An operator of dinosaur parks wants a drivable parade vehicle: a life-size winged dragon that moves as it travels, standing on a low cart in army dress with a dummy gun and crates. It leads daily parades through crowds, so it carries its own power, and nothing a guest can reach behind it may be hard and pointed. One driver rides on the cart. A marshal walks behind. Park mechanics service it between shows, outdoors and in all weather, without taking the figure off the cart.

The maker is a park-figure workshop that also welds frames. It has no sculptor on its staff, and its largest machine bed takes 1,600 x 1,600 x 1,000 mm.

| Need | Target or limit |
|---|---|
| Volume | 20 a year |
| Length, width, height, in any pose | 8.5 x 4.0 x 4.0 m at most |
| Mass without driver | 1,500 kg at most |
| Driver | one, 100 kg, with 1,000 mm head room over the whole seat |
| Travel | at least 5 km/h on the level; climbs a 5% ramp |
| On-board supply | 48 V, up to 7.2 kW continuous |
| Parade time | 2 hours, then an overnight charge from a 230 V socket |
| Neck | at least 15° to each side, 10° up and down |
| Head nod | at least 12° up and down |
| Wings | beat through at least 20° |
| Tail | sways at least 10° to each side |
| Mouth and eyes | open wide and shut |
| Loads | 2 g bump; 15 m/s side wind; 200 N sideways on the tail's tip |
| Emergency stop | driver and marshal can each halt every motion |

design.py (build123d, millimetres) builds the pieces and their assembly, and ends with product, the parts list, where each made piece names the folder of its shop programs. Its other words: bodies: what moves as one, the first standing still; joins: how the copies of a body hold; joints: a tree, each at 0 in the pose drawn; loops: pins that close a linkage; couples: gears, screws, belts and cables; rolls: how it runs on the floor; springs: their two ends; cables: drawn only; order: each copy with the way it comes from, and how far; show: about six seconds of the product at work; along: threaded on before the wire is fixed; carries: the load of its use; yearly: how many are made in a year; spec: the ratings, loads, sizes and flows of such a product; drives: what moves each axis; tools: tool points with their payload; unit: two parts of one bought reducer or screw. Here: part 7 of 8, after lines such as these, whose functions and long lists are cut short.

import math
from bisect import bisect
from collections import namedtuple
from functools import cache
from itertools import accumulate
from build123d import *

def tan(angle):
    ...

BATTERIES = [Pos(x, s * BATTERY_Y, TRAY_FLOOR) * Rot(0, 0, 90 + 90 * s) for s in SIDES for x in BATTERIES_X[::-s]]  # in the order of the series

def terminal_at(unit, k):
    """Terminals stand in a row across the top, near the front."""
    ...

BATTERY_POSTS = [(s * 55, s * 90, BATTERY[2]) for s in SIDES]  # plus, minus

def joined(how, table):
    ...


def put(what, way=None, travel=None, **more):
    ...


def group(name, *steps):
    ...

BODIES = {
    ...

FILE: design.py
    "left knuckle": "Rod end ball-14, Spacer-14, Safety washer-14, Screw M12x55-9, Lock nut M12-21, Knuckle left-1",
    "head rod": "Small rod end-1..2, Thin nut M8-1..2, Rod M8x275-1",
    "jaw rod": "Small rod end-3..4, Thin nut M8-3..4, Rod M8x185-1",
    "right rear wheel": "Rear hub-1, Tyre-1, Rim-1, Flange bolt M12x25-1..5",
    "left rear wheel": "Rear hub-2, Tyre-2, Rim-2, Flange bolt M12x25-6..10",
    "right front wheel": "Front hub-1, Tyre-3, Rim-3, Flange bolt M12x25-11..15",
    "left front wheel": "Front hub-2, Tyre-4, Rim-4, Flange bolt M12x25-16..20",
    "right knuckle": "Knuckle right-1",
    "track rod": "Track rod-1",
    "steering wheel": "Pinion-1, Steering column-1, Steering shaft-1, Column collar-1..2, Grub screw-13..14, Steering wheel-1, Spline stub-1..2, Screw M8x45-1..3, Lock nut M8-10..12",
}
JOINS = [
    *joined("weld", {  # MIG fillets; stitched on sheet
        "Keel-1": "Rear post-1, Hip post-1, Wing post-1, Front post-1, Rear brace-1, Front brace-1, Junction pad-1, Torso hoop A-1..2, Torso hoop B-1..2,"
            "Torso hoop C-1..2, Torso hoop D-1..2, Torso hoop E-1..2, Torso hoop F-1..2",
        "Rear post-1": "Spine-1, Bearing plate-1..2, Tail motor plate-1, Link anchor-1, Torso hoop A-1..2",
        "Hip post-1": "Spine-1, Hip beam-1, Tail motor plate-1",
        "Wing post-1": "Spine-1, Chest tie-1, Wing saddle-1, Chest beam-1, Yaw motor plate-1, Wing motor plate-1..2",
        "Front post-1": "Chest tie-1, Bearing plate-3..4, Yaw motor plate-1",
        "Rear brace-1, Front brace-1": "Spine-1",
        "Spine-1": "Torso hoop B-1..2, Torso hoop C-1..2, Torso hoop D-1..2, Torso hoop E-1..2",
        "Chest tie-1": "Torso hoop F-1..2",
        "Wing saddle-1": "Wing table-1..2",
        "Hip beam-1": "Body flange-1..2",
        "Chest beam-1": "Body flange-3..4",
        "Thigh tube-1": "Shank tube-1, Leg flange-1",
        "Shank tube-1": "Ankle tube right-1",
        "Ankle tube right-1": "Foot plate-1",
        "Thigh tube-2": "Shank tube-2, Leg flange-2",
        "Shank tube-2": "Ankle tube left-1",
        "Ankle tube left-1": "Foot plate-2",
        "Upper arm tube right-1": "Forearm tube right-1, Leg flange-3",
        "Forearm tube right-1": "Foot plate-3",
        "Upper arm tube left-1": "Forearm tube left-1, Leg flange-4",
        "Forearm tube left-1": "Foot plate-4",
        "Hub tube-1": "Stop fork-1, Tail lever-1, Tail beam-1",
        "Stop fork-1, Tail lever-1": "Yaw shaft-1",
        "Tail beam-1": "Tail post-1, Tail hoop A-1..2, Tail hoop B-1..2, Tail hoop C-1..2, Tail hoop D-1..2",
        "Tail post-1": "Fork plate-1..2",
        "Pivot block-1": "Tail spine-1, Link lever-1",
        "Hub tube-2": "Hub cap-1, Yaw lever-1, Yoke plate-1",
        "Hub cap-1, Yaw lever-1": "Yaw shaft-2",
        "Yoke plate-1": "Pitch table-1, Spring seat-1",
        "Yoke cheek-1..2": "Yoke plate-1, Pitch table-1",
        "Spring seat-1": "Spring spigot-1..2",
        "Neck beam-1": "Pitch shaft-1, Spring ear-1..2, Head table-1, Head motor plate-1, Neck hoop A-1..2, Neck hoop B-1..2",
        "Pitch shaft-1": "Pitch lever-1",
        "Spring ear-1": "Spring spigot-3",
        "Spring ear-2": "Spring spigot-4",
        "Skull base-1": "Head shaft-1, Head lever-1, Pivot block-2, Skull post-1, Head hoop-1..2",
        "Head shaft-1": "Head lever-1",
        "Skull post-1": "Skull beam-1, Jaw motor plate-1, Head hoop-2",
        "Skull beam-1": "Lid motor plate-1, Eye bracket-1",
        "Jaw tie-1": "Jaw plate-1..2, Jaw beam-1",
        "Wing stub right-1": "Pitch shaft-2, Wing lever-1, Stub flange-1",
        "Pitch shaft-2": "Wing lever-1",
        "Wing stub left-1": "Pitch shaft-3, Wing lever-2, Stub flange-2",
        "Pitch shaft-3": "Wing lever-2",
        "Arm spar-1": "Forearm spar-1, Wing flange-1",
        "Forearm spar-1": "Wrist tube-1",
        "Wrist tube-1": "Leading finger root-1, Middle finger root-1, Last finger root-1",
        "Leading finger root-1": "Leading finger-1",
        "Middle finger root-1": "Middle finger-1",
        "Last finger root-1": "Last finger-1",
        "Arm spar-2": "Forearm spar-2, Wing flange-2",
        "Forearm spar-2": "Wrist tube-2",
        "Wrist tube-2": "Leading finger root-2, Middle finger root-2, Last finger root-2",
        "Leading finger root-2": "Leading finger-2",
        "Middle finger root-2": "Middle finger-2",
        "Last finger root-2": "Last finger-2",
        "Tail link-1": "Link plug-1..2",
        "Steering column-1": "Spline stub-1..2",
        "Rail-1": "Crossmember-1..5, Foreleg crossmember-1, Hatch crossmember-1..2, Rail sleeve-1..5, Deck bearer-1..2, Deck packer-1..2, Spring hanger-1..2, Spring hanger-5..6",
        "Crossmember-1": "Rail-2, Rear sill-1..2, Rear deck-1, Guard end-1..2",
        "Crossmember-2": "Rail-2, Foot doubler-1..4, Rear deck-1",
        "Foreleg crossmember-1": "Rail-2, Foot doubler-5..8, Front deck-1, Side panel-1..2",
        "Crossmember-3": "Rail-2, Front deck-1, Skirt post-2, Skirt post-4, Side panel-1..2",
        "Crossmember-4": "Rail-2, Pedal plate-1, Front sill-1..2, Front deck-1",
        "Crossmember-5": "Rail-2, Pedal plate-1, Front sill-1..2, Front deck-1, Cowl-1",
        "Hatch crossmember-1": "Rail-2, Rear deck-1, Skirt post-1, Skirt post-3, Vent panel-1..2",
        "Hatch crossmember-2": "Rail-2, Front deck-1, Side panel-1..2, Vent panel-1..2",
        "Rail-2": "Rail sleeve-6..10, Deck bearer-1..2, Deck packer-3..4, Spring hanger-3..4, Spring hanger-7..8",
        "Deck bearer-1..2, Deck packer-1..4, Pedal plate-1, Foot doubler-5..8": "Front deck-1",
        "Rear stringer-1..5": "Crossmember-1..2, Rear deck-1",
        "Middle stringer-1..5": "Crossmember-2, Hatch crossmember-1, Rear deck-1",
        "Rear sill-1": "Rear deck-1, Guard end-1",
        "Rear sill-2": "Rear deck-1, Guard end-2",
        "Front sill-1..2": "Front deck-1, Cowl-1",
        "Foot doubler-1..4": "Rear deck-1",
        "Rear deck-1": "Spare wheel post-1, Rear guard-1, Lashing rail-1",
        "Front deck-1": "Cowl-1, Post pad-1..3",
        "Skirt post-1..2": "Skirt sill-1",
        "Skirt post-3..4": "Skirt sill-2",
        "Skirt sill-1": "Side panel-1, Vent panel-1, Step-1",
        "Skirt sill-2": "Side panel-2, Vent panel-2, Step-2",
        "Side panel-1": "Step-1, Panel plate-1",
        "Vent panel-1": "Step-1, Panel plate-2",
        "Side panel-2": "Step-2, Panel plate-3",
        "Vent panel-2": "Step-2, Panel plate-4",
        "Rear guard-1": "Guard end-1..2",
        "Guard end-1": "Guard stud-1..2",
        "Guard end-2": "Guard stud-3..4",
        "Cowl-1": "Dash-1, Bumper post-1..2, Bumper cap-1..2, Peg-1, Peg-3",
        "Post pad-1": "Dash post-1",
        "Post pad-2": "Dash post-2",
        "Post pad-3": "Dash post-3",
        "Dash post-1": "Post pad-4",
        "Dash post-2": "Post pad-5",
        "Dash post-3": "Post pad-6",
        "Post pad-4..6": "Dash-1",
        "Dash-1": "Peg-2, Peg-4, Pedestal-1, Gun stay-1, Column arm-1, Earth stud-1",
        "Column arm-1": "Arm cap-1",
        "Console post-1": "Front deck-1, Console-1",
        "Bumper post-1": "Bumper-1, Bumper cap-1",
        "Bumper post-2": "Bumper-1, Bumper cap-2",
        "Pedestal-1": "Gun post-1",
        "Gun post-1": "Gun body-1",
        "Gun stay-1": "Gun knob-1, Gun body-1",
        "Gun body-1": "Gun jacket-1, Gun wheel-1..4, Gun band-1, Gun sight-1, Gun bulkhead-1",
        "Gun jacket-1": "Magazine-1, Gun plate-1",
        "Gun bulkhead-1": "Barrel-1",
        "Barrel-1": "Muzzle-1",
        "Battery tray-1": "Tray nut bar-1..2, Tray bearer-1..2, Side stop-1..2, End stop-1..2",
        "Show box-1": "Box side-1..2",
        "Box side-1": "Box rib-1..2",
        "Box side-2": "Box rib-3..4",
        "Box lid-1": "Lid rim-1, Lid end-1..2, Staple-1",
        "Deck hatch-1": "Hatch handle-1..4",
    }),
    *joined("rests", {  # straps hold the batteries down, and latches the lid
        "Battery-1..8": "Battery tray-1",
        "Lid gasket-1": "Box side-1..2",
        "Chain-1": "Torso right-1, Torso left-1",
    }),
    *joined("press", {
        "Bush-1..2": "Pivot block-1",
        "Bush-3..4": "Pivot block-2",
        "Standoff-1..4": "Show box-1",
        "Harness bush-1": "Foot plate-1",
        "Harness bush-2": "Foot plate-2",
    }),
    *joined("linked", {
        "Chain-1": "Staple-1",
    }),
    *joined("magnet", {
        "Magnet-1": "Torso hoop C-2",
        "Magnet-2..3": "Torso hoop D-2",
        "Magnet-4..5": "Torso hoop E-2",
        "Magnet-6..7": "Torso hoop F-2",
        "Magnet-8": "Tail hoop A-2",
        "Magnet-9": "Tail hoop B-2",
        "Magnet-10": "Tail hoop C-2",
        "Magnet-11": "Tail hoop D-2",
    }),
    *joined("clamp", {
        "Steering shaft-1": "Pinion-1, Spline stub-1",
        "Steering wheel-1": "Spline stub-2",
    }),
    *joined("glue", {  # For a repair in neck, head or wing the skin is slit at its seam and glued again.
        "Rod ferrule-1": "Tail rod-1, Tail spine-1",
        "Eye-1..2": "Eye bracket-1",
        "Gun tail-1": "Gun body-1",
        "Gun rod-1": "Muzzle-1",
        "Column bush-1": "Front deck-1",
        "Column bush-2": "Column arm-1",
        "Kick mat-1": "Cowl-1",
        "Lid gasket-1": "Lid rim-1",
        "Torso right-1": "Torso left-1, Rump right-1, Foreleg outer right-1, Foreleg inner right-1, Nape spike-2, Torso hoop D-1, Torso hoop E-1, Torso hoop F-1",
        "Rump right-1": "Rump left-1, Hind leg outer right-1, Hind leg inner right-1, Torso hoop A-1, Torso hoop B-1, Torso hoop C-1, Torso hoop D-1",
        "Torso hatch-1": "Magnet-1..7",
        "Tail hatch-1": "Magnet-8..11",
        "Torso left-1": "Rump left-1, Foreleg outer left-1, Foreleg inner left-1, Nape spike-2, Torso hoop D-2, Torso hoop E-2, Torso hoop F-2",
        "Rump left-1": "Hind leg outer left-1, Hind leg inner left-1, Torso hoop A-2, Torso hoop B-2, Torso hoop C-2, Torso hoop D-2",
        "Tail right-1": "Tail left-1, Tail hoop A-1, Tail hoop B-1, Tail hoop C-1, Tail hoop D-1",
        "Tail left-1": "Tail hoop A-2, Tail hoop B-2, Tail hoop C-2, Tail hoop D-2",
        "Tail end right-1": "Tail end left-1, Tail spike-1..6, Tail spine-1, Tail rod-1",
        "Tail end left-1": "Tail spike-1..6, Tail spine-1, Tail rod-1",
        "Collar right-1": "Collar left-1, Nape spike-1, Yoke plate-1",
        "Collar left-1": "Nape spike-1, Yoke plate-1",
        "Neck right-1": "Neck left-1, Neck flap-1, Nape spike-3, Neck spike-1, Neck hoop A-1, Neck hoop B-1",
        "Neck left-1": "Nape spike-3, Neck spike-1, Neck hoop A-2, Neck hoop B-2",
        "Head right-1": "Head left-1, Palate-1, Horn root-1, Crown horn-1, Cheek horn-1, Jaw horn-1, Tooth-1..9, Head hoop-1, Skull beam-1",
        "Head left-1": "Palate-1, Horn root-2, Crown horn-2, Cheek horn-2, Jaw horn-2, Tooth-10..18, Head hoop-2, Skull beam-1",
        "Jaw right-1": "Jaw left-1, Tongue-1, Small tooth-1..8, Jaw beam-1",
        "Jaw left-1": "Tongue-1, Small tooth-9..16, Jaw beam-1",
        "Hind leg outer right-1": "Hind leg inner right-1, Hind toe-2..3, Thigh tube-1, Shank tube-1, Ankle tube right-1",
        "Hind leg outer left-1": "Hind leg inner left-1, Hind toe-5..6, Thigh tube-2, Shank tube-2, Ankle tube left-1",
        "Hind leg inner right-1": "Hind toe-1, Shank tube-1, Ankle tube right-1",
        "Hind leg inner left-1": "Hind toe-4, Shank tube-2, Ankle tube left-1",
        "Foreleg outer right-1": "Foreleg inner right-1, Fore toe-1..2, Upper arm tube right-1, Forearm tube right-1",
        "Foreleg outer left-1": "Foreleg inner left-1, Fore toe-5..6, Upper arm tube left-1, Forearm tube left-1",
        "Foreleg inner right-1": "Fore toe-2..3, Upper arm tube right-1, Forearm tube right-1",
        "Foreleg inner left-1": "Fore toe-4..5, Upper arm tube left-1, Forearm tube left-1",
        "Wing pad outer right-1": "Wing pad inner right-1, Membrane right-1, Thumb claw-1, Arm spar-1, Forearm spar-1, Leading finger root-1,"
            "Leading finger-1, Middle finger root-1, Middle finger-1, Last finger root-1, Last finger-1, Wrist tube-1,"
            "Leading wing pad outer right-1, Middle wing pad outer right-1, Last wing pad outer right-1",
        "Wing pad outer left-1": "Wing pad inner left-1, Membrane left-1, Thumb claw-2, Arm spar-2, Forearm spar-2, Leading finger root-2,"
            "Leading finger-2, Middle finger root-2, Middle finger-2, Last finger root-2, Last finger-2, Wrist tube-2,"
            "Leading wing pad outer left-1, Middle wing pad outer left-1, Last wing pad outer left-1",
        "Wing pad inner right-1": "Membrane right-1, Thumb claw-1, Arm spar-1, Forearm spar-1, Leading finger root-1, Middle finger root-1,"
            "Last finger root-1, Wrist tube-1, Leading wing pad inner right-1, Middle wing pad inner right-1, Last wing pad inner right-1",
        "Wing pad inner left-1": "Membrane left-1, Thumb claw-2, Arm spar-2, Forearm spar-2, Leading finger root-2, Middle finger root-2,"
            "Last finger root-2, Wrist tube-2, Leading wing pad inner left-1, Middle wing pad inner left-1, Last wing pad inner left-1",
        "Leading wing pad outer right-1": "Leading wing pad inner right-1, Membrane right-1, Wing claw-1, Leading finger-1",
        "Leading wing pad inner right-1": "Membrane right-1, Wing claw-1",
        "Middle wing pad outer right-1": "Middle wing pad inner right-1, Membrane right-1, Finger claw-1, Middle finger-1",
        "Middle wing pad inner right-1": "Membrane right-1, Finger claw-1",
        "Last wing pad outer right-1": "Last wing pad inner right-1, Membrane right-1, Finger claw-2, Last finger-1",
        "Last wing pad inner right-1": "Membrane right-1, Finger claw-2",
        "Leading wing pad outer left-1": "Leading wing pad inner left-1, Membrane left-1, Wing claw-2, Leading finger-2",
        "Leading wing pad inner left-1": "Membrane left-1, Wing claw-2",
        "Middle wing pad outer left-1": "Middle wing pad inner left-1, Membrane left-1, Finger claw-3, Middle finger-2",
        "Middle wing pad inner left-1": "Membrane left-1, Finger claw-3",
        "Last wing pad outer left-1": "Last wing pad inner left-1, Membrane left-1, Finger claw-4, Last finger-2",
        "Last wing pad inner left-1": "Membrane left-1, Finger claw-4",
        "Membrane right-1": "Leading finger root-1, Middle finger root-1, Last finger root-1",
        "Membrane left-1": "Leading finger root-2, Middle finger root-2, Last finger root-2",
        "Horn root-1": "Horn-1",
        "Horn root-2": "Horn-2",
        "Hind toe-1": "Hind claw-1",
        "Hind toe-2": "Hind claw-2",
        "Hind toe-3": "Hind claw-3",
        "Hind toe-4": "Hind claw-4",
        "Hind toe-5": "Hind claw-5",
        "Hind toe-6": "Hind claw-6",
        "Fore toe-1": "Fore claw-1",
        "Fore toe-2": "Fore claw-2",
        "Fore toe-3": "Fore claw-3",
        "Fore toe-4": "Fore claw-4",
        "Fore toe-5": "Fore claw-5",
        "Fore toe-6": "Fore claw-6",
        "Crate floor-1": "Crate end-1..2, Crate side-1..2, Crate cleat-1..4",
        "Crate floor-2": "Crate end-3..4, Crate side-3..4, Crate cleat-5..8",
        "Crate end-1": "Crate side-1..2, Crate cleat-3..4, Crate handle-2, Crate lid-1",
        "Crate end-2": "Crate side-1..2, Crate cleat-1..2, Crate handle-1, Crate lid-1",
        "Crate end-3": "Crate side-3..4, Crate cleat-7..8, Crate handle-4, Crate lid-2",
        "Crate end-4": "Crate side-3..4, Crate cleat-5..6, Crate handle-3, Crate lid-2",
        "Crate side-1": "Crate cleat-1, Crate cleat-4, Crate lid-1",
        "Crate side-2": "Crate cleat-2..3, Crate lid-1",
        "Crate side-3": "Crate cleat-5, Crate cleat-8, Crate lid-2",
        "Crate side-4": "Crate cleat-6..7, Crate lid-2",
        "Crate cleat-1..2": "Crate handle-1, Crate lid-1",
        "Crate cleat-3..4": "Crate handle-2, Crate lid-1",
        "Crate cleat-5..6": "Crate handle-3, Crate lid-2",
        "Crate cleat-7..8": "Crate handle-4, Crate lid-2",
        "Crate lid-1": "Crate batten-1..2",
        "Crate lid-2": "Crate batten-3..4",
    }),
]
ORDER = [
    group(
        "chassis",
        put("Rail-1"),
        put("Crossmember-1..5, Foreleg crossmember-1", (0, 0, 1), 10),
        put("Hatch crossmember-1..2", (0, 0, 1), 10),
        put("Rail-2", (0, 1, 0), 60),
        put("Rail sleeve-1..5", (0, -1, 0), 60),
        put("Rail sleeve-6..10", (0, 1, 0), 60),
        put("Deck bearer-1..2, Deck packer-1..4", (0, 0, 1), 10),
        put("Rear stringer-1..5, Middle stringer-1..5", (0, 0, 1), 40),
        put("Pedal plate-1", (0, 0, 1), 20),
        put("Rear sill-1", (0, -1, 0), 60),
        put("Rear sill-2", (0, 1, 0), 60),
        put("Front sill-1", (0, -1, 0), 60),
        put("Front sill-2", (0, 1, 0), 60),
        put("Spring hanger-1..8", (0, 0, -1), 10),
        put("Foot doubler-1..8", (0, 0, 1), 20),
        put("Rear deck-1", (0, 0, 1), 10),
        put("Front deck-1", (0, 0, 1), 10),
        put("Skirt post-1..2", (0, -1, 0), 20),
        put("Skirt post-3..4", (0, 1, 0), 10),
        put("Skirt sill-1", (0, -1, 0), 40),
        put("Skirt sill-2", (0, 1, 0), 40),
        put("Side panel-1, Vent panel-1", (0, -1, 0), 20),
        put("Panel plate-1..2", (0, -1, 0), 30),
        put("Side panel-2, Vent panel-2", (0, 1, 0), 20),
        put("Panel plate-3..4", (0, 1, 0), 30),
        put("Step-1", (0, -1, 0), 40),
        put("Step-2", (0, 1, 0), 40),
        put("Spare wheel post-1", (1, 0, 0), 30),
        put("Rear guard-1", (1, 0, 0), 20),
        put("Guard end-1", (0, -1, 0), 20),
        put("Guard end-2", (0, 1, 0), 10),
        put("Guard stud-1..2", (0, -1, 0), 10),
        put("Guard stud-3..4", (0, 1, 0), 10),
        put("Lashing rail-1", (0, -1, 0), 30),
        put("Cowl-1", (1, 0, 0), 200),
        put("Post pad-1..3", (0, 0, 1), 10),
        put("Dash post-1", (0, -1, 0), 40),
        put("Dash post-2..3", (0, 1, 0), 40),
        put("Post pad-4..6", (0, 0, 1), 10),
        put("Dash-1", (0, 0, 1), 20),
        put("Column arm-1", (-1, 0, 0), 300),
        put("Arm cap-1", (-1, 0, 0), 10),
        put("Earth stud-1", (-1, 0, 0), 200),
        put("Console post-1", (0, 0, 1), 20),
        put("Console-1", (0, 0, 1), 60),
        put("Bumper post-1", (0, -1, 0), 20),
        put("Bumper post-2", (0, 1, 0), 10),
        put("Bumper-1", (0, 0, -1), 50),
        put("Bumper cap-1..2", (0, 0, 1), 20),
        put("Peg-1", (1, 0, 0), 10),
        put("Peg-2", (0, 0, 1), 10),
        put("Peg-3", (1, 0, 0), 10),
        put("Peg-4", (0, 0, 1), 10),
        put("Pedestal-1", (0, -1, 0), 90),
        put("Gun post-1", (0, -1, 0), 60),
        put("Gun stay-1", (0, -1, 0), 40),
        put("Gun knob-1", (1, 0, 0), 10),
        group(
            "gun",
            put("Gun body-1"),
            put("Gun jacket-1", (1, 0, 0), 160),
            put("Magazine-1", (0, -1, 0), 70),
            put("Gun wheel-1..4", (1, 0, 0), 20),
            put("Gun bulkhead-1", (1, 0, 0), 10),
            put("Barrel-1", (0, -1, 0), 100),
            put("Muzzle-1", (1, 0, 0), 10),
            put("Gun band-1", (-1, 0, 0), 50),
            put("Gun plate-1", (0, -1, 0), 20),
            put("Gun sight-1", (0, 0, 1), 50),
        ),
        put("@gun", (0, -1, 0), 130),
    ),
    put("@chassis"),
    group(
        "rear axle",
        put("Transaxle-1, Rear hub-1..2"),
        put("Leaf spring-1..2", (0, 0, 1), 120),
        put("Spring clamp-1..2", (0, 0, 1), 20),
        put("Screw M10x55-1..8", (0, 0, 1), 80),
    ),
    put("@rear axle", (-1, 0, 0), 610),
    group(
        "front axle",
        put("Front axle-1, Front hub-1..2, Knuckle right-1, Knuckle left-1, Track rod-1"),
        put("Rack plate-1", (0, 0, -1), 10),
        put("Lock screw M10x25-1..4", (0, 0, -1), 40),
        put("Rack housing-1, Rack-1, Pinion-1", (0, 0, -1), 80),
        put("Lock screw M10x25-5..6", (0, 0, 1), 40),
        put("Spacer-13..14", (0, 0, 1), 20),
        group(
            "drag link",
            put("Rod M12x330-1"),
            put("Thin nut M12-13", (-0.2895, 1, 0), 20),
            put("Thin nut M12-14", (-0.2895, 1, 0), 20),
            put("Rod end-13, Rod end ball-13", (0.2895, -1, 0), 30),
            put("Rod end-14, Rod end ball-14", (-0.2895, 1, 0), 30),
        ),
        put("@drag link", (0, 0, 1), 20),
        put("Safety washer-13..14", (0, 0, 1), 50),
        put("Screw M12x55-8..9", (0, 0, 1), 70),
        put("Lock nut M12-20..21", (0, 0, -1), 30),
        put("Leaf spring-3..4", (0, 0, 1), 120),
        put("Spring clamp-3..4", (0, 0, 1), 20),
        put("Screw M10x55-9..16", (0, 0, 1), 70),
    ),
    put("@front axle", (0, 0, -1), 60),
    put("Slipper sleeve-1..4", (0, 0, -1), 30),
    put("Screw M12x80-1..2", (0, -1, 0), 90),
    put("Screw M12x80-3..4", (0, 1, 0), 90),
    put("Screw M12x80-5..6", (0, -1, 0), 90),
    put("Screw M12x80-7..8", (0, 1, 0), 90),
    put("Lock nut M12-1..2", path=[[0, 30, 0], [0, 0, -300]]),
    put("Lock nut M12-3..4", path=[[0, -30, 0], [0, 0, -300]]),
    put("Lock nut M12-5..6", path=[[0, 30, 0], [0, 0, -300]]),
    put("Lock nut M12-7..8", path=[[0, -30, 0], [0, 0, -300]]),
    put("Damper-1..2", (0.5061, 0, -1), 320),
    put("Damper-3..4", path=[[88.5, 0, -174.88], [0, 0, -550]]),
    put("Screw M12x70-1", path=[[0, 100, 0], [0, 0, -150]]),
    put("Screw M12x70-2", path=[[0, -100, 0], [0, 0, -150]]),
    put("Screw M12x70-3", path=[[0, 100, 0], [0, 0, -150]]),
    put("Screw M12x70-4", path=[[0, -100, 0], [0, 0, -150]]),
    put("Screw M12x120-1", path=[[0, 140, 0], [0, 0, -400]]),
    put("Screw M12x120-2", path=[[0, -130, 0], [0, 0, -400]]),
    put("Screw M12x120-3", path=[[0, 140, 0], [0, 0, -400]]),
    put("Screw M12x120-4", path=[[0, -130, 0], [0, 0, -400]]),
    put("Lock nut M12-9", (0, -1, 0), 30),
    put("Lock nut M12-10", (0, 1, 0), 30),
    put("Lock nut M12-11", (0, -1, 0), 30),
    put("Lock nut M12-12", (0, 1, 0), 30),
    put("Tyre-1, Rim-1", (0, -1, 0), 140),
    put("Tyre-2, Rim-2", (0, 1, 0), 140),
    put("Tyre-3, Rim-3", (0, -1, 0), 160),
    put("Tyre-4, Rim-4", (0, 1, 0), 160),
    put("Flange bolt M12x25-1..5", (0, -1, 0), 50),
    put("Flange bolt M12x25-6..10", (0, 1, 0), 50),
    put("Flange bolt M12x25-11..15", (0, -1, 0), 50),
    put("Flange bolt M12x25-16..20", (0, 1, 0), 50),
    put("Column bush-1..2", path=[[0, 0, 30], [0, 1050, 0]]),
    put("Steering shaft-1", path=[[-9.38, 0, 53.18], [0, 262, 0], [0, 0, -600]]),
    put("Screw M8x45-1", path=[[-164.46, 0, -29], [0, 0, -300]]),
    put("Lock nut M8-10", path=[[30, 0, 5.29], [0, 0, 150], [700, 0, 0]]),
    put("Column collar-1..2", (0, 1, 0), 50),
    group("column", put("Steering column-1"), put("Spline stub-1", (0.1763, 0, -1), 40), put("Spline stub-2", (-0.1763, 0, 1), 40)),
    put("@column", (-0.1763, 0, 1), 470),
    put("Grub screw-13", path=[[-13.79, 0, -2.43], [0, 1000, 0]]),
    put("Grub screw-14", path=[[19.7, 0, 3.47], [0, 1000, 0]]),
    put("Screw M8x45-2", (-1, 0, -0.1763), 60),
    put("Lock nut M8-11", path=[[30, 0, 5.29], [0, 0, -100], [700, 0, 0]]),
    put("Steering wheel-1", (-0.1763, 0, 1), 50),
    put("Screw M8x45-3", path=[[-68.94, 0, -12.16], [0, 1000, 0]]),
    put("Lock nut M8-12", (1, 0, 0.1763), 30),
    group(
        "battery pack",
        group(
            "tray",
            put("Battery tray-1"),
            put("Tray nut bar-1..2", (1, 0, 0), 610),
            put("Tray bearer-1..2", (0, 0, -1), 10),
            put("Side stop-1..2", (1, 0, 0), 610),
            put("End stop-1", (1, 0, 0), 20),
            put("End stop-2", (1, 0, 0), 20),
        ),
        put("@tray"),
        put("Traction controller-1", (0, 0, 1), 100),
        put("Converter-1", (0, 0, 1), 100),
        put("Charger-1", (0, 0, 1), 100),
        put("Main fuse-1", (0, 0, 1), 60),
        put("Branch fuses-1", (0, 0, 1), 60),
        put("Contactor-1..2", (0, 0, 1), 100),
        put("Screw M6x12-1..14", (0, 0, -1), 30),
        put("Battery-1..8", (0, 0, 1), 290),
        put("Battery strap-1..4", (0, 0, 1), 310),
        put("Strap washer-1..8", (0, 0, -1), 20),
        put("Lock nut M8-1..8", (0, 0, -1), 20),
    ),
    put("@battery pack", (0, 0, -1), 100),
    put("Screw M10x65-1", path=[[0, -80, 0], [0, 0, 800]]),
    put("Screw M10x65-2..3", path=[[0, -80, 0], [0, 0, -550]]),
    put("Screw M10x65-4", path=[[0, 80, 0], [0, 0, 800]]),
    put("Screw M10x65-5..6", path=[[0, 80, 0], [0, 0, -550]]),
    put("Kick mat-1", path=[[-253, 0, 0], [0, 1500, 0]]),
    put("Gun tail-1", (-1, 0, 0), 30),
    put("Gun rod-1", (1, 0, 0), 30),
    put("Grommet-1, Grommet-6", (0, 0, 1), 20),
    put("Grommet-2..5", path=[[0, 0, 130], [-250, 0, 0], [0, -1500, 0]]),
    put("Stop button-1..2", (0, 0, 1), 30),
    put("Key switch-1", (0, 0, 1), 30),
    put("Selector switch-1..2", (0, 0, 1), 30),
    put("Contact block-1, Contact block-3..5", path=[[0, 0, -60], [0, 1000, 0]]),
    put("Contact block-2", (0, 0, -1), 30),
    put("Mains inlet-1", (0, 0, 1), 60),
    put("Inlet nut-1", path=[[0, 0, -162], [-3950, 0, 0]]),
    put("Toothed washer-1", path=[[0, 0, -30], [-3900, 0, 0]]),
    put("Lock nut M8-9", path=[[0, 0, -30], [-3900, 0, 0]]),
    put("Mains breaker-1", path=[[0, 0, 138], [-3950, 0, 0]]),
    put("Isolator knob-1", (0, -1, 0), 40),
    put("Isolator-1", path=[[0, 60, 0], [0, 0, -400]]),
    put("Accelerator-1", path=[[0, 0, 138], [-3850, 0, 0]]),
    put("Brake pedal-1", path=[[0, 0, 20], [-250, 0, 0], [0, -600, 0]]),
    put("Rear trim right-1", (0, 0, 1), 180),
    put("Rear trim left-1", (0, 0, 1), 180),
    put("Front trim right-1", (0, 0, 1), 160),
    put("Front trim left-1", (0, 0, 1), 160),
    put("Tapping screw-1..10", (0, 0, 1), 30),
    put("Screw M6x12-21, Screw M6x12-23", (0, 0, -1), 30),
    put("Screw M6x12-22, Screw M6x12-24", path=[[0, 0, -180], [300, 0, 0]]),
    put("Screw M6x20-1", (0, 0, -1), 30),
    put("Screw M6x20-2", path=[[0, 0, -180], [300, 0, 0]]),
    put("Box shim-1..2", path=[[0, 0, 10], [0, 1350, 0]]),
    group(
        "show box",
        group(
            "box shell",
            put("Show box-1"),
            put("Box side-1", (0, -1, 0), 20),
            put("Box side-2", (0, 1, 0), 20),
            put("Box rib-1..2", (0, -1, 0), 10),
            put("Box rib-3..4", (0, 1, 0), 10),
        ),
        put("@box shell"),
        put("Standoff-1..4", (0, 0, 1), 20),
        put("Gland M16-1..3, Gland M32-1", (1, 0, 0), 20),
        put("Gland nut M16-1..3, Gland nut M32-1", path=[[-40, 0, 0], [0, 0, 300]]),
        put("Gland M16-4", path=[[20, 0, 0], [0, 0, 300]]),
        put("Gland nut M16-4", (-1, 0, 0), 20),
        put("Motor driver-1", (0, 0, 1), 80),
        put("Sound player-1", (0, 0, 1), 60),
        put("Screw M6x12-15..18", (0, 0, -1), 30),
        put("Show board-1", (0, 0, 1), 10),
        put("Screw M3x6-11..14", (0, 0, 1), 20),
    ),
    put("@show box", path=[[0, 0, 20], [-30, 0, 0], [0, -300, 0]]),
    put("Loudspeaker-1", (0, 0, 1), 10),
    put("Screw M6x12-19", (0, 0, -1), 30),
    put("Screw M6x12-20", path=[[0, 0, -182], [0, 1400, 0]]),
    put("Tapping screw-23", (0, 0, 1), 30),
    put("Tapping screw-24..25", path=[[0, 0, 545], [0, -250, 0]]),
    put("Tapping screw-26", path=[[0, 0, 525], [0, -250, 0]]),
    group(
        "lid with gasket",
        group(
            "box lid",
            put("Box lid-1"),
            put("Lid rim-1", (0, 0, -1), 20),
            put("Lid end-1", (-1, 0, 0), 10),
            put("Lid end-2", (1, 0, 0), 10),
            put("Staple-1", (-0.968, 1, 0), 20),
        ),
        put("@box lid"),
        put("Lid gasket-1", (0, 0, -1), 20),
    ),
    put("@lid with gasket", path=[[0, 0, 22], [0, -300, 0]]),
    put("Latch-1..2", (0, -1, 0), 80),
    put("Latch-3..4", path=[[0, 80, 0], [0, 0, 600]]),
    put("Tapping screw-19..20", (0, -1, 0), 30),
    put("Tapping screw-21..22", (0, 1, 0), 30),
    group(
        "hatch",
        put("Deck hatch-1"),
        put("Hatch handle-1..2", (0, -1, 0), 20),
        put("Hatch handle-3..4", (0, 1, 0), 20),
    ),
    put("@hatch", (0, 0, 1), 20),
    put("Tapping screw-11..14", (0, 0, 1), 30),
    put("Battery hatch-1", (0, 0, 1), 20),
    put("Tapping screw-27..30", (0, 0, 1), 30),
    put("Spare wheel-1", (0, 0, 1), 220),
    put("Screw M12x80-9", path=[[90, 0, 0], [0, 0, 450]]),
    put("Seat-1", path=[[0, 0, 10], [0, 1250, 0]]),
    put("Screw M8x16-1", (0, 0, -1), 30),
    put("Screw M8x16-2", path=[[0, 0, -30], [242, 0, 0], [0, 0, -700]]),
    put("Screw M8x16-3..4", path=[[0, 0, -187], [950, 0, 0]]),
    put("Crate floor-1..2", (0, 0, 1), 10),
    put("Crate end-1", (0, -1, 0), 20),
    put("Crate end-2", (0, -1, 0), 20),
    put("Crate end-3", (0, 1, 0), 20),
    put("Crate end-4", (0, 0, 1), 10),
    put("Crate side-1..4", (0, 1, 0), 530),
    put("Crate cleat-1..2", (0, -1, 0), 30),
    put("Crate cleat-3..8", (0, 0, 1), 240),
    put("Crate handle-1", (0, -1, 0), 30),
    put("Crate handle-2..4", (0, 0, 1), 60),
    put("Crate lid-1..2", (0, 0, 1), 10),
    put("Crate batten-1..4", (0, 0, 1), 10),
    put("Tapping screw-15..18", (0, 0, -1), 30),
    put("Radio stop-1", (0, 0, 1), 300),
    put("Screw M6x12-27..28", (0, 0, -1), 30),
    group(
        "figure",
        group(
            "torso truss",
            put("Keel-1"),
            put("Rear post-1", (0, -1, 0), 60),
            put("Hip post-1", (0, -1, 0), 60),
            put("Wing post-1", (0, -1, 0), 60),
            put("Front post-1", (0, -1, 0), 60),
            put("Rear brace-1", (0, -1, 0), 60),
            put("Front brace-1", (0, -1, 0), 60),
            put("Spine-1", (0, -1, 0), 60),
            put("Chest tie-1", (0, -1, 0), 60),
            put("Wing saddle-1", (0, -1, 0), 60),
            put("Hip beam-1", (0, 1, 0), 240),
            put("Chest beam-1", (0, 1, 0), 330),
            put("Body flange-1", (0, -1, 0.1584), 20),
            put("Body flange-2", (0, 1, 0.1584), 20),
            put("Body flange-3", (0, -1, 0.1228), 20),
            put("Body flange-4", (0, 1, 0.1228), 20),
            put("Bearing plate-1..4", (0, 0, 1), 30),
            put("Tail motor plate-1", (0, 1, 0), 70),
            put("Yaw motor plate-1", path=[[0, 0, 20], [0, -350, 0]]),
            put("Wing motor plate-1", (-1, 0, 0), 20),
            put("Wing motor plate-2", (-1, 0, 0), 20),
            put("Wing table-1..2", (0, 0, 1), 10),
            put("Link anchor-1", (-0.3965, 0, 1), 30),
            put("Junction pad-1", (0, 1, 0), 50),
            put("Torso hoop A-1", (-1, 0, 0), 20),
            put("Torso hoop A-2", (-1, 0, 0), 20),
            put("Torso hoop B-1", (0, -1, 0), 10),
            put("Torso hoop B-2", (0, 1, 0), 20),
            put("Torso hoop C-1", (0, -1, 0), 10),
            put("Torso hoop C-2", (0, 1, 0), 20),
            put("Torso hoop D-1", (0, -1, 0), 10),
            put("Torso hoop D-2", (0, 1, 0), 20),
            put("Torso hoop E-1", (0, -1, 0), 10),
            put("Torso hoop E-2", (0, 1, 0), 20),
            put("Torso hoop F-1", (0, -1, 0), 10),
            put("Torso hoop F-2", (0, 1, 0), 20),
        ),
        put("@torso truss"),
        put("Swing motor-1, Swing motor shaft-1", path=[[0, 0, -50], [0, 400, 0]]),
        put("Screw M8x20-1..4", (0, 0, 1), 30),
        put("Home sensor-1", (0, 0, 1), 60),
        put("Sensor nut-1", (0, 0, 1), 20),
        put("Crank-1", (0, 0, 1), 30),
        put("End washer-1", (0, 0, 1), 30),
        put("End screw-1", (0, 0, 1), 30),
        put("Swing motor-2, Swing motor shaft-2", path=[[0, 0, -50], [128, 0, 0], [0, -450, 0]]),
        put("Screw M8x20-5..8", (0, 0, 1), 30),
        put("Home sensor-2", (0, 0, 1), 60),
        put("Sensor nut-2", (0, 0, 1), 20),
        put("Crank-2", (0, 0, 1), 30),
        put("End washer-2", (0, 0, 1), 30),
        put("End screw-2", (0, 0, 1), 30),
        put("Lift motor-2, Lift motor shaft-2", (1, 0, 0), 50),
        put("Screw M8x20-13..16", path=[[-30, 0, 0], [0, 0, 400]]),
        put("Home sensor-4", (-1, 0, 0), 60),
        put("Sensor nut-4", (-1, 0, 0), 20),
        put("Crank-4", (-1, 0, 0), 30),
        put("End washer-4", (-1, 0, 0), 30),
        put("End screw-4", (-1, 0, 0), 30),
        put("Lift motor-3, Lift motor shaft-3", path=[[-50, 0, 0], [0, 0, -650]]),
        put("Screw M8x20-17..20", (1, 0, 0), 30),
        put("Home sensor-5", (1, 0, 0), 60),
        put("Sensor nut-5", (1, 0, 0), 20),
        put("Crank-5", (1, 0, 0), 30),
        put("End washer-5", (1, 0, 0), 30),
        put("End screw-5", (1, 0, 0), 30),
        group(
            "tail",
            group(
                "tail frame",
                put("Hub tube-1"),
                put("Stop fork-1", (0, 0, -1), 10),
                put("Tail lever-1", (0, 0, 1), 10),
                put("Yaw shaft-1", (0, 0, 1), 230),
                put("Tail beam-1", (0, -1, 0), 50),
                put("Tail post-1", (0, -1, 0), 50),
                put("Fork plate-1", (0, 0, -1), 10),
                put("Fork plate-2", (0, 0, 1), 10),
                put("Tail hoop A-1", (1, 0, 0), 20),
                put("Tail hoop A-2", (1, 0, 0), 20),
                put("Tail hoop B-1", (1, 0, 0), 20),
                put("Tail hoop B-2", (1, 0, 0), 20),
                put("Tail hoop C-1", (0, -1, 0), 10),
                put("Tail hoop C-2", (0, 1, 0), 20),
                put("Tail hoop D-1", (0, -1, 0), 10),
                put("Tail hoop D-2", (0, 1, 0), 20),
            ),
            put("@tail frame"),
            put("Flange unit-1, Flange unit ring-1", (0, 0, -1), 70),
            put("Flange unit-2, Flange unit ring-2", (0, 0, 1), 70),
            put("Grub screw-1..2", (0, 1, 0), 20),
        ),
        put("@tail", (-1, 0, 0), 110),
        put("Flange bolt M12x30-1..2", (0, 0, -1), 60),
        put("Flange bolt M12x30-3..4", (0, 0, 1), 60),
        put("Spacer-1..2", (0, 0, 1), 10),
        group(
            "tail rod",
            put("Rod M12x180-1"),
            put("Thin nut M12-1", (-1, 0.35, 0), 20),
            put("Thin nut M12-2", (-1, 0.35, 0), 20),
            put("Rod end-1, Rod end ball-1", (1, -0.35, 0), 30),
            put("Rod end-2, Rod end ball-2", (-1, 0.35, 0), 30),
        ),
        put("@tail rod", path=[[0, 0, 20], [-1000, 350, 0]]),
        put("Safety washer-1..2", (0, 0, 1), 50),
        put("Screw M12x45-1, Screw M12x55-1", (0, 0, 1), 70),
        put("Lock nut M12-13", (0, 0, -1), 30),
        put("Spacer-11", (-0.3965, 0, 1), 20),
        group(
            "tail link",
            group(
                "link tube",
                put("Tail link-1"),
                put("Link plug-1", (1, -0.1126, 0.3965), 30),
                put("Link plug-2", (-1, 0.1126, -0.3965), 30),
            ),
            put("@link tube"),
            put("Rod M12x60-1", (-1, 0.1126, -0.3965), 80),
            put("Rod M12x60-2", (-1, 0.1126, -0.3965), 30),
            put("Thin nut M12-15", (1, -0.1126, 0.3965), 20),
            put("Thin nut M12-16", (-1, 0.1126, -0.3965), 20),
            put("Thin nut M12-11", (1, -0.1126, 0.3965), 20),
            put("Thin nut M12-12", (-1, 0.1126, -0.3965), 20),
            put("Rod end-11, Rod end ball-11", (1, -0.1126, 0.3965), 30),
            put("Rod end-12, Rod end ball-12", (-1, 0.1126, -0.3965), 30),
        ),
        put("@tail link", (-1, 0.1126, -0.3965), 40),
        put("Safety washer-11", (-0.3965, 0, 1), 50),
        put("Screw M12x55-6", (-0.3965, 0, 1), 70),
        put("Lock nut M12-18", path=[[11.9, 0, -30], [0, -400, 0]]),
        group(
            "tail end",
            group(
                "tail end frame",
                put("Pivot block-1"),
                put("Tail spine-1", (0, -1, 0), 50),
                put("Link lever-1", (-0.3965, 0, 1), 30),
            ),
            put("@tail end frame"),
            put("Bush-1", (0, 0, -1), 30),
            put("Bush-2", (0, 0, 1), 30),
            put("Rod ferrule-1", (-1, 0, -0.1133), 140),
            put("Tail rod-1", (-1, 0, -0.1133), 140),
        ),
        put("@tail end", (0, -1, 0), 120),
        put("Pivot pin-1", (0, 0, -1), 110),
        put("Pin cap-1", (0, 0, 1), 10),
        put("Screw M10x20-1", (0, 0, 1), 30),
        put("Spacer-12", (-1, 0.1126, -0.3965), 30),
        put("Safety washer-12", (-0.3965, 0, 1), 50),
        put("Screw M12x55-7", (-0.3965, 0, 1), 70),
        put("Lock nut M12-19", (0.3965, 0, -1), 30),
        group(
            "neck yoke",
            group(
                "yoke frame",
                put("Hub tube-2"),
                put("Hub cap-1", (0, 0, 1), 10),
                put("Yaw lever-1", (0, 0, -1), 10),
                put("Yaw shaft-2", (0, 0, 1), 230),
                put("Yoke plate-1", (0, -1, 0), 20),
                put("Yoke cheek-1", (0, -1, 0), 20),
                put("Yoke cheek-2", (0, 1, 0), 20),
                put("Pitch table-1", (0, 0, 1), 30),
                put("Spring seat-1", (0, 0, 1), 20),
                put("Spring spigot-1..2", (0, 0, 1), 10),
            ),
            put("@yoke frame"),
            put("Flange unit-3, Flange unit ring-3", (0, 0, -1), 70),
            put("Flange unit-4, Flange unit ring-4", path=[[0, 0, 60], [0, 200, 0]]),
            put("Grub screw-3..4", (0, -1, 0), 20),
            put("Lift motor-1, Lift motor shaft-1", (0, 1, 0), 50),
            put("Screw M8x20-9..12", (0, -1, 0), 30),
            put("Home sensor-3", (0, -1, 0), 60),
            put("Sensor nut-3", (0, -1, 0), 20),
            put("Crank-3", (0, -1, 0), 30),
            put("End washer-3", (0, -1, 0), 30),
            put("End screw-3", (0, -1, 0), 30),
        ),
        put("@neck yoke", (1, 0, 0), 350),
        put("Flange bolt M12x30-5..6", (0, 0, -1), 60),
        put("Flange bolt M12x30-7..8", (0, 0, 1), 60),
        put("Spacer-3", (0, 0, 1), 10),
        put("Spacer-4", (1, 0.1202, 0), 30),
        group(
            "yaw rod",
            put("Rod M12x180-2"),
            put("Thin nut M12-3", (1, 0.1202, 0), 20),
            put("Thin nut M12-4", (1, 0.1202, 0), 20),
            put("Rod end-3, Rod end ball-3", (-1, -0.1202, 0), 40),
            put("Rod end-4, Rod end ball-4", (1, 0.1202, 0), 40),
        ),
        put("@yaw rod", (0.1202, -1, 0), 40),
        put("Safety washer-3", (0, 0, 1), 50),
        put("Screw M12x45-2", (0, 0, 1), 70),
        put("Safety washer-4", path=[[0, 0, 50], [0, -300, 0]]),
        put("Screw M12x55-2", path=[[0, 0, 70], [0, -300, 0]]),
        put("Lock nut M12-14", (0, 0, -1), 30),
        put("Balance spring-1..2", (0, 0, 1), 10),

        group(
            "neck",
            group(
                "neck frame",
                put("Neck beam-1"),
                put("Pitch shaft-1", (0, -1, 0), 150),
                put("Pitch lever-1", (0, -1, 0), 30),
                put("Spring ear-1..2", (0, 0, 1), 20),
                put("Spring spigot-3..4", (0, 0, -1), 10),
                put("Head table-1", (-0.4788, 0, 1), 20),
                put("Head motor plate-1", (0, -1, 0), 20),
                put("Neck hoop A-1", (1, 0, 0.4877), 20),
                put("Neck hoop A-2", (1, 0, 0.4877), 20),
                put("Neck hoop B-1", (1, 0, 0.4877), 20),
                put("Neck hoop B-2", (1, 0, 0.4877), 20),
            ),
            put("@neck frame"),
            put("Pillow block-1, Pillow block ring-1", (0, 1, 0), 60),
            put("Pillow block-2, Pillow block ring-2", (0, -1, 0), 60),
            put("Grub screw-5..6", (0, 0, 1), 20),
            put("Head motor-1, Head motor shaft-1", path=[[0, 40, 0], [-550, 0, 0]]),
            put("Screw M6x16-1..4", (0, -1, 0), 30),
            put("Home sensor-6", (0, -1, 0), 60),
            put("Sensor nut-6", (0, -1, 0), 20),
            put("Small crank-1", (0, -1, 0), 30),
            put("Small end washer-1", (0, -1, 0), 30),
            put("End screw-6", (0, -1, 0), 30),
        ),
        put("@neck", (0, 0, 1), 90),
        put("Flange bolt M12x30-9..12", (0, 0, 1), 60),
        put("Spacer-5..6", (0, -1, 0), 20),
        group(
            "pitch rod",
            put("Rod M12x180-3"),
            put("Thin nut M12-5", (1, 0, 0.2228), 20),
            put("Thin nut M12-6", (1, 0, 0.2228), 20),
            put("Rod end-5, Rod end ball-5", (-1, 0, -0.2228), 30),
            put("Rod end-6, Rod end ball-6", (1, 0, 0.2228), 40),
        ),
        put("@pitch rod", (0, -1, 0), 20),
        put("Safety washer-5..6", (0, -1, 0), 50),
        put("Screw M12x45-3, Screw M12x55-3", (0, -1, 0), 70),
        put("Lock nut M12-15", (0, 1, 0), 30),
        group(
            "head",
            group(
                "skull frame",
                put("Skull base-1"),
                put("Head shaft-1", (0, -1, 0), 130),
                put("Head lever-1", (0, -1, 0), 20),
                put("Pivot block-2", (1, 0, 0), 10),
                put("Skull post-1", (0, -1, 0), 50),
                put("Skull beam-1", (0, -1, 0), 40),
                put("Jaw motor plate-1", (0, 1, 0), 10),
                put("Lid motor plate-1", (0, -1, 0), 10),
                put("Eye bracket-1", (1, 0, 0), 30),
                put("Head hoop-1", (0, -1, 0), 10),
                put("Head hoop-2", (0, 1, 0), 20),
            ),
            put("@skull frame"),
            put("Small pillow block-1, Small pillow block ring-1", (0, 1, 0), 50),
            put("Small pillow block-2, Small pillow block ring-2", (0, -1, 0), 50),
            put("Grub screw-11..12", (-0.4788, 0, 1), 20),
            put("Bush-3", (0, -1, 0), 30),
            put("Bush-4", (0, 1, 0), 30),
            put("Jaw motor-1, Jaw motor shaft-1", (0, -1, 0), 40),
            put("Screw M6x16-5..8", (0, 1, 0), 30),
            put("Home sensor-7", (0, 1, 0), 60),
            put("Sensor nut-7", (0, 1, 0), 20),
            put("Small crank-2", (0, 1, 0), 30),
            put("Small end washer-2", (0, 1, 0), 30),
            put("End screw-7", (0, 1, 0), 30),
            group(
                "jaw frame",
                put("Jaw tie-1"),
                put("Jaw plate-1", (0, -1, 0), 10),
                put("Jaw plate-2", (0, 1, 0), 20),
                put("Jaw beam-1", (1, 0, -0.9325), 10),
            ),
            put("@jaw frame", (1, 0, 0), 120),
            put("Pivot pin-2", (0, -1, 0), 110),
            put("Pin cap-2", (0, 1, 0), 20),
            put("Screw M10x20-2", (0, 1, 0), 40),
            put("Small spacer-3..4", (0, 1, 0), 20),
            group(
                "jaw rod",
                put("Rod M8x185-1"),
                put("Thin nut M8-3", (0.292, 0, -1), 20),
                put("Thin nut M8-4", (0.292, 0, -1), 20),
                put("Small rod end-3, Small rod end ball-3", (-0.292, 0, 1), 30),
                put("Small rod end-4, Small rod end ball-4", (0.292, 0, -1), 30),
            ),
            put("@jaw rod", (0, 1, 0), 20),
            put("Screw M8x30-3..4", (0, 1, 0), 40),
            put("Lid motor-1, Lid motor shaft-1", (-1, 0, 0), 30),
            put("Lid motor-2, Lid motor shaft-2", (-1, 0, 0), 30),
            put("Screw M3x6-1..8", (1, 0, 0), 20),
            put("Eyelid-1..2", (1, 0, 0), 30),
            put("Screw M3x6-9..10", (1, 0, 0), 120),
            put("Eye-1", (0, -0.5, -1), 90),
            put("Eye-2", (0, 0.5, -1), 90),
        ),
        put("@head", (1, 0, 0.4788), 160),
        put("Flange bolt M10x25-1..4", (-0.4788, 0, 1), 50),
        put("Small spacer-1..2", (0, -1, 0), 20),
        group(
            "head rod",
            put("Rod M8x275-1"),
            put("Thin nut M8-1", (1, 0, 0.8568), 20),
            put("Thin nut M8-2", (1, 0, 0.8568), 20),
            put("Small rod end-1, Small rod end ball-1", (-1, 0, -0.8568), 30),
            put("Small rod end-2, Small rod end ball-2", (1, 0, 0.8568), 30),
        ),
        put("@head rod", path=[[66.37, 0, -77.46], [0, 0, 600]]),
        put("Screw M8x30-1..2", (0, -1, 0), 40),
        group(
            "right wing root",
            group(
                "right shoulder",
                put("Wing stub right-1"),
                put("Pitch shaft-2", (-1, 0, 0), 160),
                put("Wing lever-1", (-1, 0, 0), 30),
                put("Stub flange-1", (0.4452, -1, -0.582), 20),
            ),
            put("@right shoulder"),
            put("Pillow block-3, Pillow block ring-3", (1, 0, 0), 60),
            put("Pillow block-4, Pillow block ring-4", (-1, 0, 0), 60),
            put("Grub screw-7..8", (0, 0, 1), 20),
        ),
        put("@right wing root", (0, -1, 0), 180),
        put("Flange bolt M12x30-13..16", (0, 0, 1), 60),
        put("Spacer-7..8", (-1, 0, 0), 10),
        group(
            "right wing rod",
            put("Rod M12x180-4"),
            put("Thin nut M12-7", (0, -0.3218, 1), 20),
            put("Thin nut M12-8", (0, -0.3218, 1), 20),
            put("Rod end-7, Rod end ball-7", (0, 0.3218, -1), 30),
            put("Rod end-8, Rod end ball-8", (0, -0.3218, 1), 40),
        ),
        put("@right wing rod", (0, -1, -0.3218), 40),
        put("Safety washer-7..8", (-1, 0, 0), 50),
        put("Screw M12x45-4, Screw M12x55-4", (-1, 0, 0), 70),
        put("Lock nut M12-16", (1, 0, 0), 30),
        group(
            "left wing root",
            group(
                "left shoulder",
                put("Wing stub left-1"),
                put("Pitch shaft-3", (1, 0, 0), 160),
                put("Wing lever-2", (1, 0, 0), 30),
                put("Stub flange-2", (0.4452, 1, -0.582), 20),
            ),
            put("@left shoulder"),
            put("Pillow block-5, Pillow block ring-5", (-1, 0, 0), 60),
            put("Pillow block-6, Pillow block ring-6", (1, 0, 0), 60),
            put("Grub screw-9..10", (0, 0, 1), 20),
        ),
        put("@left wing root", (0, 1, 0), 180),
        put("Flange bolt M12x30-17..20", (0, 0, 1), 60),
        put("Spacer-9..10", (1, 0, 0), 10),
        group(
            "left wing rod",
            put("Rod M12x180-5"),
            put("Thin nut M12-9", (0, 0.3218, 1), 20),
            put("Thin nut M12-10", (0, 0.3218, 1), 20),
            put("Rod end-9, Rod end ball-9", (0, -0.3218, -1), 30),
            put("Rod end-10, Rod end ball-10", (0, 0.3218, 1), 40),
        ),
        put("@left wing rod", (1, 0, 0), 20),
        put("Safety washer-9..10", (1, 0, 0), 50),
        put("Screw M12x45-5, Screw M12x55-5", (1, 0, 0), 70),
        put("Lock nut M12-17", (-1, 0, 0), 30),
        put("Junction box-1", (0, 1, 0), 90),
        put("Screw M6x12-25..26", path=[[0, 0, 30], [0, 450, 0]]),
        group("right flank", put("Torso right-1"), put("Rump right-1", (-1, 0, 0), 20)),
        put("@right flank", (0, -1, 0), 360),
        group("left flank", put("Torso left-1"), put("Rump left-1", (-1, 0, 0), 20)),
        put("@left flank", (0, 1, 0), 360),
        group("torso hatch", put("Torso hatch-1"), put("Magnet-1..7", (0, -1, 0), 20)),
        put("@torso hatch", (0, 1, 0), 220),
        put("Tail right-1", (0, -1, 0), 180),
        put("Tail left-1", (0, 1, 0), 170),
        group("tail hatch", put("Tail hatch-1"), put("Magnet-8..11", (0, -1, 0), 20)),
        put("@tail hatch", (0, 1, 0), 120),
        put("Tail end right-1", (0, -1, 0), 30),
        put("Tail end left-1", (0, 1, 0), 30),
        put("Collar right-1", (0, -1, 0), 20),
        put("Collar left-1", (0, 1, 0), 20),
        put("Jaw right-1", (0, -1, 0), 20),
        put("Tongue-1", (0, 1, 0), 50),
        put("Jaw left-1", (0, 1, 0), 50),
        put("Head right-1", (0, -1, 0), 130),
        put("Palate-1", (0, 1, 0), 80),
        put("Head left-1", (0, 1, 0), 130),
        put("Neck right-1", (0, -1, 0), 150),
        put("Neck left-1", (0, 1, 0), 150),
        put("Neck flap-1", (0, -1, 0), 90),
        put("Tail spike-1", (-0.7002, 0, 1), 110),
        put("Tail spike-2", (-0.6494, 0, 1), 180),
        put("Tail spike-3", (-0.6494, 0, 1), 180),
        put("Tail spike-4", (-0.6249, 0, 1), 180),
        put("Tail spike-5", (-0.7002, 0, 1), 180),
        put("Tail spike-6", (-0.9004, 0, 1), 180),
        put("Nape spike-1", (-1, 0, 0.5095), 100),
        put("Nape spike-2..3", (-1, 0, 0.6009), 220),
        put("Neck spike-1", (-1, 0, 0.3057), 200),
        put("Crown horn-1", path=[[-31.03, -5.01, -6.03], [0, 0, 400]]),
        put("Crown horn-2", path=[[-31.03, 5.01, -6.03], [0, 0, 400]]),
        put("Horn root-1", (-1, -0.1052, -0.0349), 350),
        put("Horn root-2", (-1, 0.1052, -0.0349), 350),
        put("Horn-1", (-1, -0.105, -0.0014), 10),
        put("Horn-2", (-1, 0.105, -0.0014), 10),
        put("Cheek horn-1", (-1, -0.3322, -0.2126), 300),
        put("Cheek horn-2", (-1, 0.3322, -0.2126), 300),
        put("Jaw horn-1", (-0.404, -0.6739, -1), 170),
        put("Jaw horn-2", (-0.404, 0.6739, -1), 170),
        put("Tooth-1", (0.2493, -0.0721, -1), 110),
        put("Tooth-2", (0.364, -0.0744, -1), 110),
        put("Tooth-3..4", (0.2867, -0.0727, -1), 110),
        put("Tooth-5..6", (0.1763, -0.071, -1), 110),
        put("Tooth-7", (0.2867, -0.0727, -1), 110),
        put("Tooth-8", (0.364, -0.0744, -1), 110),
        put("Tooth-9", (0.4452, -0.0765, -1), 110),
        put("Tooth-10", (0.2493, 0.0721, -1), 110),
        put("Tooth-11", (0.364, 0.0744, -1), 110),
        put("Tooth-12..13", (0.2867, 0.0727, -1), 110),
        put("Tooth-14..15", (0.1763, 0.071, -1), 110),
        put("Tooth-16", (0.2867, 0.0727, -1), 110),
        put("Tooth-17", (0.364, 0.0744, -1), 110),
        put("Tooth-18", (0.4452, 0.0765, -1), 110),
        put("Small tooth-1..8", (0.9004, -0.1891, 1), 70),
        put("Small tooth-9..16", (0.9004, 0.1891, 1), 70),
        group(
            "right hind leg",
            group(
                "right hind post",
                put("Thigh tube-1"),
                put("Shank tube-1", (0, -1, 0.1584), 70),
                put("Ankle tube right-1", (0, -1, 0.1584), 70),
                put("Leg flange-1", (0, 1, -0.1584), 20),
                put("Foot plate-1", (0, 0, -1), 20),
            ),
            put("@right hind post"),
            put("Hind leg inner right-1", (0, 1, -0.1584), 80),
        ),
        put("@right hind leg", (0, -0.1584, -1), 450),
        group(
            "left hind leg",
            group(
                "left hind post",
                put("Thigh tube-2"),
                put("Shank tube-2", (0, -1, -0.1584), 70),
                put("Ankle tube left-1", (0, -1, -0.1584), 70),
                put("Leg flange-2", (0, -1, -0.1584), 10),
                put("Foot plate-2", (0, 0, -1), 20),
            ),
            put("@left hind post"),
            put("Hind leg inner left-1", (0, -1, -0.1584), 80),
        ),
        put("@left hind leg", (0, 0.1584, -1), 450),
        group(
            "right fore leg",
            group(
                "right fore post",
                put("Upper arm tube right-1"),
                put("Forearm tube right-1", (0, -1, 0.1228), 70),
                put("Leg flange-3", (0, 1, -0.1228), 20),
                put("Foot plate-3", (0, 0, -1), 10),
            ),
            put("@right fore post"),
            put("Foreleg inner right-1", (0, 1, -0.1228), 50),
        ),
        put("@right fore leg", (0, -1, 0.1228), 220),
        group(
            "left fore leg",
            group(
                "left fore post",
                put("Upper arm tube left-1"),
                put("Forearm tube left-1", (0, -1, -0.1228), 70),
                put("Leg flange-4", (0, -1, -0.1228), 10),
                put("Foot plate-4", (0, 0, -1), 10),
            ),
            put("@left fore post"),
            put("Foreleg inner left-1", (0, -1, -0.1228), 40),
        ),
        put("@left fore leg", (0, 1, 0), 220),
        put("Screw M12x20-1..4", (0, -1, 0.1584), 40),
        put("Screw M12x20-5..8", (0, 1, 0.1584), 40),
        put("Screw M12x20-9..12", (0, -1, 0.1228), 40),
        put("Screw M12x20-13..16", (0, 1, 0.1228), 40),
        put("Hind leg outer right-1", (0, -1, 0.1584), 220),
        put("Hind leg outer left-1", (0, 1, 0.1584), 220),
        put("Foreleg outer right-1", (0, -1, 0.1228), 160),
        put("Foreleg outer left-1", (0, 1, 0.1228), 140),
        put("Hind toe-1", (1, 0.1405, 0), 210),
        put("Hind toe-2", (1, -0.1405, 0), 210),
        put("Hind toe-3", (0, -1, 0), 80),
        put("Hind toe-4", (1, -0.1405, 0), 210),
        put("Hind toe-5", (1, 0.1405, 0), 210),
        put("Hind toe-6", (0, 1, 0), 80),
        put("Hind claw-1", (1, 0.1405, 0), 20),
        put("Hind claw-2", (1, -0.1405, 0), 20),
        put("Hind claw-3", (0.9004, -1, 0), 20),
        put("Hind claw-4", (1, -0.1405, 0), 20),
        put("Hind claw-5", (1, 0.1405, 0), 20),
        put("Hind claw-6", (0.9004, 1, 0), 20),
        put("Fore toe-1", (1, -0.4634, -0.0847), 130),
        put("Fore toe-2", (1, -0.0171, -0.1395), 130),
        put("Fore toe-3", (1, 0.4291, -0.1943), 110),
        put("Fore toe-4", (0.5914, -0.3779, -1), 100),
        put("Fore toe-5", (0.6296, 0.1228, -1), 100),
        put("Fore toe-6", (0.6729, 0.6924, -1), 100),
        put("Fore claw-1", (1, -0.4634, -0.0847), 20),
        put("Fore claw-2", (1, -0.0171, -0.1395), 20),
        put("Fore claw-3", (1, 0.4291, -0.1943), 20),
        put("Fore claw-4", (0.5914, -0.3779, -1), 20),
        put("Fore claw-5", (0.6296, 0.1228, -1), 20),
        put("Fore claw-6", (0.6729, 0.6924, -1), 20),
        group(
            "right wing",
            group(
                "right wing frame",
                put("Arm spar-1"),
                put("Forearm spar-1", (0.4452, -1, -0.582), 50),
                put("Wing flange-1", (-0.4452, 1, 0.582), 20),
                put("Wrist tube-1", (0.4452, -1, -0.582), 60),
                put("Leading finger root-1", (0.4452, -1, -0.582), 40),
                put("Leading finger-1", (-1, -0.5358, 0.1555), 140),
                put("Middle finger root-1", (0.4452, -1, -0.582), 40),
                put("Middle finger-1", path=[[-122.2, -65.57, 19.18], [0, 0, 1200]]),
                put("Last finger root-1", (0.4452, -1, -0.582), 40),
                put("Last finger-1", path=[[-130.56, -40.72, -29.92], [0, 0, 1200]]),
            ),
            put("@right wing frame"),
            put("Membrane right-1", (-0.4452, 1, 0.582), 10),
            group(
                "right inner padding",
                put("Wing pad inner right-1"),
                put("Leading wing pad inner right-1, Middle wing pad inner right-1, Last wing pad inner right-1", (-1, -0.4452, 0), 20),
            ),
            put("@right inner padding", (-0.4452, 1, 0.582), 80),
        ),
        put("@right wing", (0.4452, -1, -0.582), 70),
        group(
            "left wing",
            group(
                "left wing frame",
                put("Arm spar-2"),
                put("Forearm spar-2", (-0.4452, -1, 0.582), 50),
                put("Wing flange-2", (-0.4452, -1, 0.582), 10),
                put("Wrist tube-2", (-0.4452, -1, 0.582), 70),
                put("Leading finger root-2", (-0.4452, -1, 0.582), 40),
                put("Leading finger-2", (-1, 0.5358, 0.1555), 140),
                put("Middle finger root-2", (-0.4452, -1, 0.582), 40),
                put("Middle finger-2", path=[[-122.2, 65.57, 19.18], [0, 0, 1200]]),
                put("Last finger root-2", (-0.4452, -1, 0.582), 40),
                put("Last finger-2", path=[[-130.56, 40.72, -29.92], [0, 0, 1200]]),
            ),
            put("@left wing frame"),
            put("Membrane left-1", (-0.4452, -1, 0.582), 10),
            group(
                "left inner padding",
                put("Wing pad inner left-1"),
                put("Leading wing pad inner left-1, Middle wing pad inner left-1, Last wing pad inner left-1", (-1, 0.4452, 0), 20),
            ),
            put("@left inner padding", (-0.4452, -1, 0.582), 80),
        ),
        put("@left wing", (0.4452, 1, -0.582), 70),
        put("Screw M12x20-17..22", (0.4452, -1, -0.582), 40),
        put("Screw M12x20-23..28", (0.4452, 1, -0.582), 40),
        group(
            "right outer padding",
            put("Wing pad outer right-1"),
            put("Leading wing pad outer right-1, Middle wing pad outer right-1, Last wing pad outer right-1", (-1, -0.4452, 0), 20),
        ),
        put("@right outer padding", (0.4452, -1, -0.582), 50),
        group(
            "left outer padding",
            put("Wing pad outer left-1"),
            put("Leading wing pad outer left-1, Middle wing pad outer left-1, Last wing pad outer left-1", (-1, 0.4452, 0), 20),
        ),
        put("@left outer padding", (0.4452, 1, -0.582), 100),
        put("Wing claw-1", (-0.6705, 0.2835, -1), 20),
        put("Wing claw-2", (-0.6705, -0.2835, -1), 20),
        put("Finger claw-1", (-0.2809, 0.4569, -1), 160),
        put("Finger claw-2", (0.4452, -1, -0.582), 80),
        put("Finger claw-3", (-0.2809, -0.4569, -1), 160),
        put("Finger claw-4", (-0.4452, -1, 0.582), 80),
        put("Thumb claw-1", (0.6343, -0.2996, 1), 80),
        put("Thumb claw-2", (0.6343, 0.2996, 1), 80),
    ),
    put("@figure", (0, -1, 0.1584), 610),
    put("Screw M16x30-1..16", (0, 0, -1), 40),
    put("Harness bush-1..2", (0, 0, -1), 40),
    put("Chain-1", in_place="wound"),
]


def cable(d, *stations, finish="black rubber"):
    """A cable by its corners, which are rounded. A body's name among them holds for the corners that follow it."""
    body, corners = "cart", []
    for station in stations:
        if isinstance(station, str):
            body = station
        else:
            corners.append((body, Vector(station)))
    legs = [b - a for (_, a), (_, b) in zip(corners, corners[1:])]
    through = [(*corners[0], legs[0])]
    for (body, corner), before, after in zip(corners[1:], legs, legs[1:]):
        reach = 3.3 * d * tan(before.get_angle(after) / 2) + 1
        through += [(body, corner - before.normalized() * reach, before), (body, corner + after.normalized() * reach, after)]
    through.append((*corners[-1], legs[-1]))
    return {"d": d, "finish": finish, "through": [[body, list(point), list(way.normalized())] for body, point, way in through]}


def terminal(unit, k, height):
    """A terminal, and the corner above it."""
    point = Vector(unit.at) + terminal_at(unit, k) + (0, 0, 10)
    return [point, (point.X, point.Y, height)]


def bridge(d, a, b, height, *between, **more):
    return cable(d, *terminal(*a, height), *between, *terminal(*b, height)[::-1], **more)


def pole(battery, minus):
    return (BATTERIES[battery] * Pos(BATTERY_POSTS[minus])).position + (0, 0, 23)
